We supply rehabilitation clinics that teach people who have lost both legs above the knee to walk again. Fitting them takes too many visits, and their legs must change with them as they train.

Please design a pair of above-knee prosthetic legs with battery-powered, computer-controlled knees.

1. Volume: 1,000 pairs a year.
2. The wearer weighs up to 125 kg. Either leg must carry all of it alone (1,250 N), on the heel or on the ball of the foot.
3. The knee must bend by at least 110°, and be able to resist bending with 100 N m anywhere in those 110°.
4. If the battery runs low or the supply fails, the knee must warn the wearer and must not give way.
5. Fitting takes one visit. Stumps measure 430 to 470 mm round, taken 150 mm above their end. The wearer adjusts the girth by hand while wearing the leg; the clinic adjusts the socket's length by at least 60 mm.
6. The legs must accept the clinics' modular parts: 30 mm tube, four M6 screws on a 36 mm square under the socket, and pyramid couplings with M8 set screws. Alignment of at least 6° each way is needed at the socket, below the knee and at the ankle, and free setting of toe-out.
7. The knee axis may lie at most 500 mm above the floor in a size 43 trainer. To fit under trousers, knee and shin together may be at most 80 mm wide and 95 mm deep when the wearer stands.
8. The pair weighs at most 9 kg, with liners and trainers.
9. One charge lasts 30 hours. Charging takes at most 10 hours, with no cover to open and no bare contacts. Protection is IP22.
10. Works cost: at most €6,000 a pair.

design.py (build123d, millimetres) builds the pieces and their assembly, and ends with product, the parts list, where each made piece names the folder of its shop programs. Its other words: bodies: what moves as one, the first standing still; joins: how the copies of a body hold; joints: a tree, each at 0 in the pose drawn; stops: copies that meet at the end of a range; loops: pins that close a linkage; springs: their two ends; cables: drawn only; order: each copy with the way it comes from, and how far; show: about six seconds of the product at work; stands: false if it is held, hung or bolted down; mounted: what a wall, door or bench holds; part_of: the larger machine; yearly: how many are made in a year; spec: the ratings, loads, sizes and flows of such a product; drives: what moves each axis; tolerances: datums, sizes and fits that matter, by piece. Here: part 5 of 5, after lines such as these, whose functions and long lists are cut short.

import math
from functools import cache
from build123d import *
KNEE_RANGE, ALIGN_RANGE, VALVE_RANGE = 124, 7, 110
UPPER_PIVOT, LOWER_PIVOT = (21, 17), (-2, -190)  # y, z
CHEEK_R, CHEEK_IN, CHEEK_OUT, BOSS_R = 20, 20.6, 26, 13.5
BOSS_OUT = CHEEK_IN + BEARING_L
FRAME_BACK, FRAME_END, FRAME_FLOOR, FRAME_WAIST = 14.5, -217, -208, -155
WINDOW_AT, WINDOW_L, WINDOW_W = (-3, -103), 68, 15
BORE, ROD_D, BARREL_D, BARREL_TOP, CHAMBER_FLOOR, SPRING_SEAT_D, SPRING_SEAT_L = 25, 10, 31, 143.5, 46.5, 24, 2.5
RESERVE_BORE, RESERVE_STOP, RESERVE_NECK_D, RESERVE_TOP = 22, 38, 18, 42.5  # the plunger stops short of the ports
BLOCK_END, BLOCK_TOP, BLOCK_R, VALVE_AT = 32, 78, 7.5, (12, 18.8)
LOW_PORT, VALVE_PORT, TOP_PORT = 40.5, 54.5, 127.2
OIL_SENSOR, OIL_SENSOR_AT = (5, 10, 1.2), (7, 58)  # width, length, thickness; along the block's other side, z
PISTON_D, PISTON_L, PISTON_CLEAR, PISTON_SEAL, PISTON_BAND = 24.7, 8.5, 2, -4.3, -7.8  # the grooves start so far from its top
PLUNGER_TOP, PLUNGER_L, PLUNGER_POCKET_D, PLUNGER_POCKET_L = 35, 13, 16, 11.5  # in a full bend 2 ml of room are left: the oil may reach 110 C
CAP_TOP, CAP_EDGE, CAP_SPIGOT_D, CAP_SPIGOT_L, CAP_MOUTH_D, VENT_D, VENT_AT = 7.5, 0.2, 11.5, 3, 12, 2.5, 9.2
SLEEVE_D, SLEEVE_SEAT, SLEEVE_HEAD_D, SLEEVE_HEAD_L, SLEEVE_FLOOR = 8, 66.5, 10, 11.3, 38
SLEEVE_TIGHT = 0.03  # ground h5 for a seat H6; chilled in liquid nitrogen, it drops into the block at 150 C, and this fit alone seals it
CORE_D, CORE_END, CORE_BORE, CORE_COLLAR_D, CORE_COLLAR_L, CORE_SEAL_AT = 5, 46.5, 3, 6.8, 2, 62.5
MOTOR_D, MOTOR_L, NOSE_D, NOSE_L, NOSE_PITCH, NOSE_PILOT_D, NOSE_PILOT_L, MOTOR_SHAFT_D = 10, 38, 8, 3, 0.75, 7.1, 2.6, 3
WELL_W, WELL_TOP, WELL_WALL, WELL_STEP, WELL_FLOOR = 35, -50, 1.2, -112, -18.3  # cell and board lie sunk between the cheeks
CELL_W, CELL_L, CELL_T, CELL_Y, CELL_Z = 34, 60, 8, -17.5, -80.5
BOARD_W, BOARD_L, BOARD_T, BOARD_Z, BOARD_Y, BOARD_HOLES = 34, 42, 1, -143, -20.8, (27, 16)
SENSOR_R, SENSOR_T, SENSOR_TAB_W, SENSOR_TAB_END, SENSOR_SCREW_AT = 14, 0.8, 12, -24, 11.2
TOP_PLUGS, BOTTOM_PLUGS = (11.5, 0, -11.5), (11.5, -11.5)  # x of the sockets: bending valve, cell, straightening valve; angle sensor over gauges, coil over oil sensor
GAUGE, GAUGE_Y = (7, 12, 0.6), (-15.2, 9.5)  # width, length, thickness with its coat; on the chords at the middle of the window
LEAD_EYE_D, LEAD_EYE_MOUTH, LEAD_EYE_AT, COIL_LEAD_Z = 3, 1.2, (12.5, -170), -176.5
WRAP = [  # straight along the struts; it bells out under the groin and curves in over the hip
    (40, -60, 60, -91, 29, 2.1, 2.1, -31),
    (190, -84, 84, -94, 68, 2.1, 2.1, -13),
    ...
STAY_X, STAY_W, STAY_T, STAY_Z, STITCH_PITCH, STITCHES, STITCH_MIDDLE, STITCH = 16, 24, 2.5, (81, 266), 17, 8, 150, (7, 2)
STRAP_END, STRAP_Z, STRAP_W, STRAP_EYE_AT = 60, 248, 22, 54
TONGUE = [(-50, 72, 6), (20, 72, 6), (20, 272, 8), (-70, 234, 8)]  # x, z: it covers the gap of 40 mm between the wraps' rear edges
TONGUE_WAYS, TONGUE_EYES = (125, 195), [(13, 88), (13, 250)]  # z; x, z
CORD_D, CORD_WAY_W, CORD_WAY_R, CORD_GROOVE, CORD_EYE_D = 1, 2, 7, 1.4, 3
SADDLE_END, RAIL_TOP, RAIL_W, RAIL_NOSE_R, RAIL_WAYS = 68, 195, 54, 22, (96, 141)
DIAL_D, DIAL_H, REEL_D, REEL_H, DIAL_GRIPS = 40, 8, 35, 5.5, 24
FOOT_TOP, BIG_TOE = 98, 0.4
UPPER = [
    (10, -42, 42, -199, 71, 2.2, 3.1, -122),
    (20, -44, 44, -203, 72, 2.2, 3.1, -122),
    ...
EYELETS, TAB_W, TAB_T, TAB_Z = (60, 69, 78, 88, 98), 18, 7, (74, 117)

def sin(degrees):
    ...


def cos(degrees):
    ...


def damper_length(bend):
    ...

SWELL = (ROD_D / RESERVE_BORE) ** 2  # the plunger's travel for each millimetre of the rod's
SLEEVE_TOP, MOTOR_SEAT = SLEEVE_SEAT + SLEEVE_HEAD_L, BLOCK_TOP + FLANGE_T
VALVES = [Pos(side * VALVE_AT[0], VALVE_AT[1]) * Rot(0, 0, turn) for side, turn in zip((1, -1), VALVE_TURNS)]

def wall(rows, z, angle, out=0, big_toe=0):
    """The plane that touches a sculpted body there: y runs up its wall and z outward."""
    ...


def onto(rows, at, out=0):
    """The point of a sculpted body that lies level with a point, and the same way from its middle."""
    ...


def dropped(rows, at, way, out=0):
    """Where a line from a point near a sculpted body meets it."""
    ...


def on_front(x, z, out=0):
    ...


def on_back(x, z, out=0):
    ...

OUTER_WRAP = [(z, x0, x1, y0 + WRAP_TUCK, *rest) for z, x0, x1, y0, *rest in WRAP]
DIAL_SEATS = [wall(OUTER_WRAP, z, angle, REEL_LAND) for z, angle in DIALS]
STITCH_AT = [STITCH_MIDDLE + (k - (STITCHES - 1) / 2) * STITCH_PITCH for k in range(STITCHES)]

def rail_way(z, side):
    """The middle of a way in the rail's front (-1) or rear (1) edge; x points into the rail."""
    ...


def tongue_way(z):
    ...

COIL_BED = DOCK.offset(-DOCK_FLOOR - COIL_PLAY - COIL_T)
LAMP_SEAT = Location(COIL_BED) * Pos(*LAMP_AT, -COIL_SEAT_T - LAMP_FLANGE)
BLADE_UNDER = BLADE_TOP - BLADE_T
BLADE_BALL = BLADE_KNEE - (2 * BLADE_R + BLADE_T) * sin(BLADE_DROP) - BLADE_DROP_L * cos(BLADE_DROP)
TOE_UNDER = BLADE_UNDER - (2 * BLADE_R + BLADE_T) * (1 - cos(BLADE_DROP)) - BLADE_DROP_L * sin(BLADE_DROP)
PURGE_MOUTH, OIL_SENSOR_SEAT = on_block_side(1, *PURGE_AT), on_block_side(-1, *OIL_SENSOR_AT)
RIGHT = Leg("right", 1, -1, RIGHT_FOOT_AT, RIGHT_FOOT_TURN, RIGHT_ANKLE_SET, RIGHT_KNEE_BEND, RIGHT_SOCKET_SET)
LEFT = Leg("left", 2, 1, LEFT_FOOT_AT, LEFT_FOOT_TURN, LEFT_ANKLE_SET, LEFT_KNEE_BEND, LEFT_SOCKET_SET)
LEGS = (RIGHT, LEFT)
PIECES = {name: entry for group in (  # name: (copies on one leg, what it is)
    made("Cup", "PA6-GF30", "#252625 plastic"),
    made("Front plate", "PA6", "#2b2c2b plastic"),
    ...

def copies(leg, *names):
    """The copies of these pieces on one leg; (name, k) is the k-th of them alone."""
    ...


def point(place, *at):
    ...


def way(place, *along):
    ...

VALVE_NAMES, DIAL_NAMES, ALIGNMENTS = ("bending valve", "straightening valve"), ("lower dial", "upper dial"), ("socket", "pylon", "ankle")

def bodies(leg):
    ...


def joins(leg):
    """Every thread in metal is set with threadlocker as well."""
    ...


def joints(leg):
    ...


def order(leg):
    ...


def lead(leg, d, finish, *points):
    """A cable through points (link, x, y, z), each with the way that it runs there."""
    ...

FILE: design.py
def wiring(leg):
    mouth, under, top, bottom = BOARD_Y - BOARD_T - 1.5, BOARD_Y + 1.5, BOARD_Z + BOARD_L / 2, BOARD_Z - BOARD_L / 2
    outside, motor_top, aside, eye = CHEEK_OUT + 2, MOTOR_SEAT + MOTOR_L, BOARD_W / 2 - 0.4, CELL_Y + WELL_WALL / 2
    face, gauge_end, (front, rear) = CHEEK_OUT + 0.7, WINDOW_AT[1] - GAUGE[1] / 2, GAUGE_Y

    def on_shin(*points):
        return [("shin", *at) for at in points]

    def from_coil_seat(z):
        """Round the fork to the socket at the board's foot."""
        return on_shin((-20.8, FRAME_BACK + 1.8, z), (-23.4, 7, z), (-23.4, -9, z), (-20.5, -18.8, z), (-15.5, -22.5, z + 1), (BOTTOM_PLUGS[1] - 0.5, mouth, bottom - 5), (BOTTOM_PLUGS[1], mouth, bottom))

    def down_cheek(k):
        return on_shin((k * face, front, gauge_end), (k * face, front + 1, -130), (k * face, -13, -152), (k * 24.8, -13.5, -163), (k * 22.8, -16.5, -170), (k * 20, -19, -173.5))

    return [
        *[lead(leg, 0.9, f"{colour} plastic", *on_shin((x, mouth, top), (x, mouth, top + 5), (3 * x, mouth, CELL_Z - CELL_L / 2))) for x, colour in ((1, "red"), (0, "yellow"), (-1, "black"))],
        # The damper's leads leave the box at its foot, and climb it from near its pivot.
        *[lead(leg, 1.6, "grey plastic", *on_shin((x, mouth, top), (x + k * 0.5, mouth, top + 4), (k * 14.5, mouth - 0.5, top + 6), (k * aside, mouth - 1, top + 2), (k * aside, mouth - 1.5, BOARD_Z),
                                                (k * aside, mouth - 1, bottom + 2), (k * 15, mouth + 0.5, LEAD_EYE_AT[1] + 1), (k * (LEAD_EYE_AT[0] + 0.5), eye, LEAD_EYE_AT[1]),
                                                (k * 14, -12.5, LEAD_EYE_AT[1] + 4)),
               ("damper", k * 16, -7, BLOCK_END + 14), ("damper", k * 17, -2, BLOCK_TOP), ("damper", k * 15.5, 8, motor_top - 4), ("damper", k * 13.5, 13, motor_top + 5),
               ("damper", k * VALVE_AT[0], VALVE_AT[1] - 0.5, motor_top + 4), ("damper", k * VALVE_AT[0], VALVE_AT[1], motor_top)) for k, x in ((1, TOP_PLUGS[0]), (-1, TOP_PLUGS[2]))],
        lead(leg, 1, "white plastic", *on_shin((BOTTOM_PLUGS[1], under, bottom), (BOTTOM_PLUGS[1], under, LEAD_EYE_AT[1] + 1.5), (0.9 - LEAD_EYE_AT[0], eye, LEAD_EYE_AT[1]), (-12.5, -12, LEAD_EYE_AT[1] + 1)),
             ("damper", -15.8, -3.5, BLOCK_END), ("damper", -17.3, 5, BLOCK_END + 12), ("damper", *point(OIL_SENSOR_SEAT, 0, -OIL_SENSOR[1] / 2, 0.6))),
        lead(leg, 1.6, "grey plastic", *on_shin((BOSS_OUT - 1.5, 0, SENSOR_TAB_END), (outside + 0.5, -1, -30), (outside, -4, -42), (outside + 0.5, -6, -90), (outside, -6, -140), (26.2, -9, -160),
                                                (23.5, -14, -171), (20.5, -18.8, -176), (15.5, -22.5, -175), (BOTTOM_PLUGS[0] + 0.5, mouth, bottom - 5), (BOTTOM_PLUGS[0], mouth, bottom))),
        # On each cheek the rear gauge's lead crosses to the front one's sunk in the window; both cheeks share a plug.
        *[lead(leg, 0.9, "blue plastic", *on_shin((k * face, rear, gauge_end), (k * face, 5.5, -114), (k * (face - 2.5), -3, -117), (k * face, -11.5, -121), (k * face, front + 1, -130))) for k in (1, -1)],
        lead(leg, 1.2, "blue plastic", *down_cheek(1), *on_shin((13, -19.3, -175), (10, under, -170), (BOTTOM_PLUGS[0], under, bottom))),
        lead(leg, 1.2, "blue plastic", *down_cheek(-1), *on_shin((-10, -19.3, -176), (3, -19.3, -175.5), (8.6, under, -170), (BOTTOM_PLUGS[0] - 1.5, under, bottom))),
        lead(leg, 1.4, "red plastic", *on_shin(point(Location(COIL_BED), 11.3, 6.5, 0.3), (-13.6, 26.2, COIL_LEAD_Z), (-17, 22, COIL_LEAD_Z)), *from_coil_seat(COIL_LEAD_Z)),
        *[lead(leg, 0.7, f"{colour} plastic", *on_shin(point(LAMP_SEAT, k, 0, -4), point(LAMP_SEAT, 7, 0.4 * k, -3.5)), *from_coil_seat(COIL_LEAD_Z + 2.5 + 0.4 * k)) for k, colour in ((1, "green"), (-1, "black"))],
    ]


def laces(leg):
    """The dials' cords on the socket, and the trainer's piping and its lace with the bow."""
    def cord(*spots):
        return lead(leg, CORD_D, "light grey fabric", *[("socket", leg.hand * v.X, v.Y, v.Z) for v in spots])

    def at_slot(k):
        """Over the stay's edge and down through a slot."""
        edge, slot = STAY_X + STAY_W / 2, STAY_X + STAY_W / 4
        return [on_front(x, STITCH_AT[k], out) for x, out in ((edge + 1, STAY_T + 0.6), (slot + 1.5, STAY_T + 0.7), (slot, 1), (slot, -0.8))]

    def round_way(rows, place, down=True):
        """Through a curved way under a rail or a tongue."""
        spots = [dropped(rows, place.from_local_coords((CORD_WAY_R * cos(a), CORD_WAY_R * sin(a), 0)), place.z_dir, CORD_GROOVE / 2) for a in (-90, -45, 0, 45, 90)]
        return sorted(spots, key=lambda v: v.Z, reverse=down)

    def at_eye(x, z):
        """Over the tongue's edge to a knot in its eye."""
        return [on_back(at, z, out) for at, out in ((TONGUE[1][0] + 1, STAY_T + 0.6), (x + 2, STAY_T + 0.7), (x, 1))]

    def laced(*runs):
        """One cord through runs of points; between them it lies on the outer wrap."""
        spots = list(runs[0])
        for run in runs[1:]:
            start = spots[-1]
            spots += [onto(OUTER_WRAP, start + (run[0] - start) * share, 1.2) for share in (0.25, 0.5, 0.75)] + run
        return cord(*spots)

    def on_vamp(*marks, d=3.5):
        spots = [wall(UPPER, z, angle, lift, BIG_TOE).origin for z, angle, lift in marks]
        return lead(leg, d, "#44454b fabric", *[("foot", leg.hand * v.X, v.Y, v.Z) for v in spots])

    # Each dial winds two cords. The lower one's zigzag from the rail to the stay and to the tongue
    (lower, lower_rear), (upper, upper_rear) = [[[seat.from_local_coords((k * REEL_D / 2, 0, 1.5))] for k in (-1, 1)] for seat in DIAL_SEATS]
    (low, high), (low_rear, high_rear) = [[round_way(OUTER_WRAP, rail_way(z, side)) for z in RAIL_WAYS] for side in (-1, 1)]
    low_turn, high_turn = [round_way(WRAP, tongue_way(z)) for z in TONGUE_WAYS]
    cords = [laced(lower, at_slot(7) + at_slot(5)[::-1], high, at_slot(3) + at_slot(2)[::-1], low, at_slot(0)),
             laced(lower_rear, high_turn, high_rear, low_turn, low_rear, at_eye(*TONGUE_EYES[0])),
             laced(upper_rear, at_eye(*TONGUE_EYES[1])),
             cord(*upper, *[on_front(x, STRAP_Z, out) for x, out in ((STRAP_END + 1, STAY_T + 0.7), (STRAP_EYE_AT + 1.5, STAY_T + 0.8), (STRAP_EYE_AT, 1))])]
    knot = EYELETS[-1]
    crossings = [on_vamp((low, -k * 36, 1), (low + 1, -k * 26, 3.5), ((low + high) / 2, 0, 4.8 + 1.7 * k), (high - 1, k * 26, 3.5), (high, k * 36, 1)) for low, high in zip(EYELETS, EYELETS[1:]) for k in (1, -1)]
    bow = [on_vamp((knot, 0, 9), (knot - 1, k * 18, 12), (knot - 12, k * 40, 11), (knot - 30, k * 48, 9), (knot - 30, k * 33, 11), (knot - 16, k * 17, 12), (knot - 2, k * 3, 11)) for k in (1, -1)]
    ends = [on_vamp((knot, 0, 9), (knot - 9, k * 6, 12), (knot - 24, k * 16, 11), (knot - 38, k * 38, 7), (knot - 44, k * 56, 2.5)) for k in (1, -1)]
    flank = [(38.5, 20), (38.5, 40), (39, 60), (39.5, 80), (38, 91), (33, 95), (27, 99), (22, 100)]  # z, degrees from the front
    piping = on_vamp(*[(z, -angle, 1.4) for z, angle in reversed(flank)], (38.5, 0, 1.4), *[(z, angle, 1.4) for z, angle in flank], d=2.5)
    return cords + crossings + bow + ends + [piping]


def step(right, left):
    """One moment of walking: for each leg the bend of its knee and the turn of its bending valve."""
    move = {}
    for leg, (bend, valve) in ((RIGHT, right), (LEFT, left)):
        move |= {f"{leg.name} knee": bend - leg.bend, f"{leg.name} bending valve": valve, f"{leg.name} straightening valve": 60 - valve * 0.6,
                 f"{leg.name} plunger": round(SWELL * (damper_length(leg.bend) - damper_length(bend)), 2)}
    return {"move": move, "seconds": 0.75}


STANCE, TOE_OFF, SWING = (1, 78), (28, 0), (68, 12)
RATED_BAR, WEARER = 220, 1250  # where the relief valve opens; newtons, 125 kg on one leg
GAIT = [(TOE_OFF, STANCE), (SWING, STANCE), (STANCE, TOE_OFF), (STANCE, SWING)]

product = {
    "name": "Pair of above-knee prostheses with computer-controlled hydraulic knees",
    "yearly": 1000,  # pairs; the sockets are of one size, and are set to the wearer
    "part_of": "the wearer's body",
    "stands": False,
    "mounted": ["Right liner-1", "Left liner-1"],
    "pieces": {name: entry for name, (count, entry) in PIECES.items()},
    "bodies": bodies(RIGHT) | bodies(LEFT) | {"sockets": bodies(RIGHT)["sockets"] + bodies(LEFT)["sockets"]},
    "joins": [join for leg in LEGS for join in joins(leg)],
    "tolerances": {
        "Cylinder": {"features": [{"at": point(valve, 0, 0, CORE_END), "d": SLEEVE_D, "size": "H6"} for valve in VALVES]},
        "Valve sleeve": {"features": [{"at": [0, 0, z], "d": SLEEVE_D + SLEEVE_TIGHT, "size": "h5"} for z in (CORE_END, CORE_SEAL_AT)]},
    },
    "joints": joints(RIGHT) + joints(LEFT),
    "stops": [stop for leg in LEGS for stop in (
        {"joint": f"{leg.name} knee", "at": -leg.bend, "between": copies(leg, ("Extension bumper", 0), "Stop pin")},
        {"joint": f"{leg.name} knee", "at": KNEE_RANGE - leg.bend, "between": copies(leg, "Knee head", "Bending stop")},
        *[{"joint": f"{leg.name} {name}", "at": end, "between": copies(leg, ("Valve core", k), ("Homing pin", k))} for k, name in enumerate(VALVE_NAMES) for end in (0, VALVE_RANGE)])],
    "loops": [{"between": [f"{leg.name} rod", f"{leg.name} knee head"], "at": point(leg.head, 0, *UPPER_PIVOT), "axis": way(leg.head, 1, 0, 0)} for leg in LEGS],
    "springs": [entry for leg in LEGS for entry in (
        {"copy": copies(leg, "assist spring")[0], "from": [f"{leg.name} damper", point(leg.damper, 0, 0, CHAMBER_FLOOR)], "to": [f"{leg.name} rod", point(leg.rod, 0, 0, -PISTON_L)]},
        {"copy": copies(leg, "reserve spring")[0], "from": [f"{leg.name} damper", point(leg.damper, 0, 0, CAP_TOP)],
         "to": [f"{leg.name} plunger", point(leg.plunger, 0, 0, PLUNGER_POCKET_L - PLUNGER_L)]})],
    # The motors set the valves only. The wearer's hip does the work, and the oil brakes the knee.
    # Rated: 0.9 mN m x 64 x 0.73. Peak and speed are those on the cell's 3.7 V.
    "drives": [{"joint": f"{leg.name} {name}", "by": copies(leg, ("Gearmotor", k), ("Gearmotor shaft", k)), "rated": 0.04, "peak": 0.055, "speed": 950}
               for leg in LEGS for k, name in enumerate(VALVE_NAMES)],
    # Each leg has its own circuit, all on the shin side.
    # VBAT: the cell, 3.7 V, 0.95 A with both motors stalled, over the red and black wires to J1 and a resettable fuse; it feeds the DRV8411 and the regulator.
    # +5V: the charging coil, 0.5 A, over the red two-core lead to J2; it feeds the charger, 250 mA, which reads the cell's thermistor over the yellow wire.
    # The charger lights the lamp while the cell charges, 3 mA over the green and black wires from J2. Its three status pins go to the processor, which sounds if the puck slips or the charge stops early.
    # +3V3: the regulator, 38 mA; it feeds the processor, the radio, the inertial sensor, the sounder, the encoders, the gauges and the angle board.
    # Bending valve: bridge B, 0.45 A at the peak, and two encoder inputs, over the grey six-core lead from J3.
    # Straightening valve: bridge A and two encoder inputs, over the grey six-core lead from J4.
    # Knee angle: MT6701 on I2C, over the grey four-core lead from J5, which has five ways so that the coil's plug does not fit it.
    # Load: the two front gauges make one full bridge and the two rear ones another, 3.3 mA each, over the blue leads to J6 and a 24-bit converter with a gain of 128.
    # Their difference is the shin's moment: 0.95 mV/V at 133 N m, an eighth of full scale, resolved to 0.1 N m; their sum is the weight on the leg.
    # Swing is released only on a straight knee and a shin that tilts and rolls forward, after the toe's moment has passed two thirds of the wearer's usual peak and has begun to fall.
    # Oil temperature: the thermistor on the valve block, over the white lead to J7. It corrects the valves for viscosity; at 70 C the knee warns, and at 85 it stays in stance until it has cooled.
    # There is no stop button, brake coil or fan. On a low cell, or when the supply breaks, the controller turns the bending valve to stance and sounds:
    # the board's supercapacitor holds 0.4 J for that, and 0.04 are needed. The valve's seal then holds it.
    "cables": [cable for leg in LEGS for cable in wiring(leg) + laces(leg)],
    "order": [*order(RIGHT), *order(LEFT), {"put": ["@right leg"]}, {"put": ["@left leg"], "from": [1, 0, 0], "travel": 200}],
    "show": [step(*moment) for moment in 2 * GAIT],
    "spec": {
        "grams": 8000,  # an estimate: 3.65 kg a leg and 0.33 kg a trainer
        "volts": 3.7,
        "ip": 22,
        "run_hours": 30,
        "flows": [{"of": "oil", "bar": RATED_BAR, "bore": 2, "in": point(leg.damper, *start), "out": point(leg.damper, 0, -RESERVE_NECK_D / 2 + 1.5, LOW_PORT),
                   "open": {f"{leg.name} {name}": 0}, "shut": {f"{leg.name} {name}": VALVE_RANGE}}
                  for leg in LEGS for name, start in zip(VALVE_NAMES, ((0, -BORE / 2 + 5, VALVE_PORT), (0, VALVE_AT[1], BLOCK_TOP)))],
        "loads": [  # the left leg bears the same
            *[{"on": "Sole blade-1", "newtons": WEARER, "way": way(RIGHT.foot, 0, 0, 1), "at": point(RIGHT.foot, 0, *at)} for at in ((BLADE_BALL, TOE_UNDER), (40, BLADE_UNDER))],  # ball and heel
            {"in": "Cylinder-1", "bar": RATED_BAR}],
    },
}
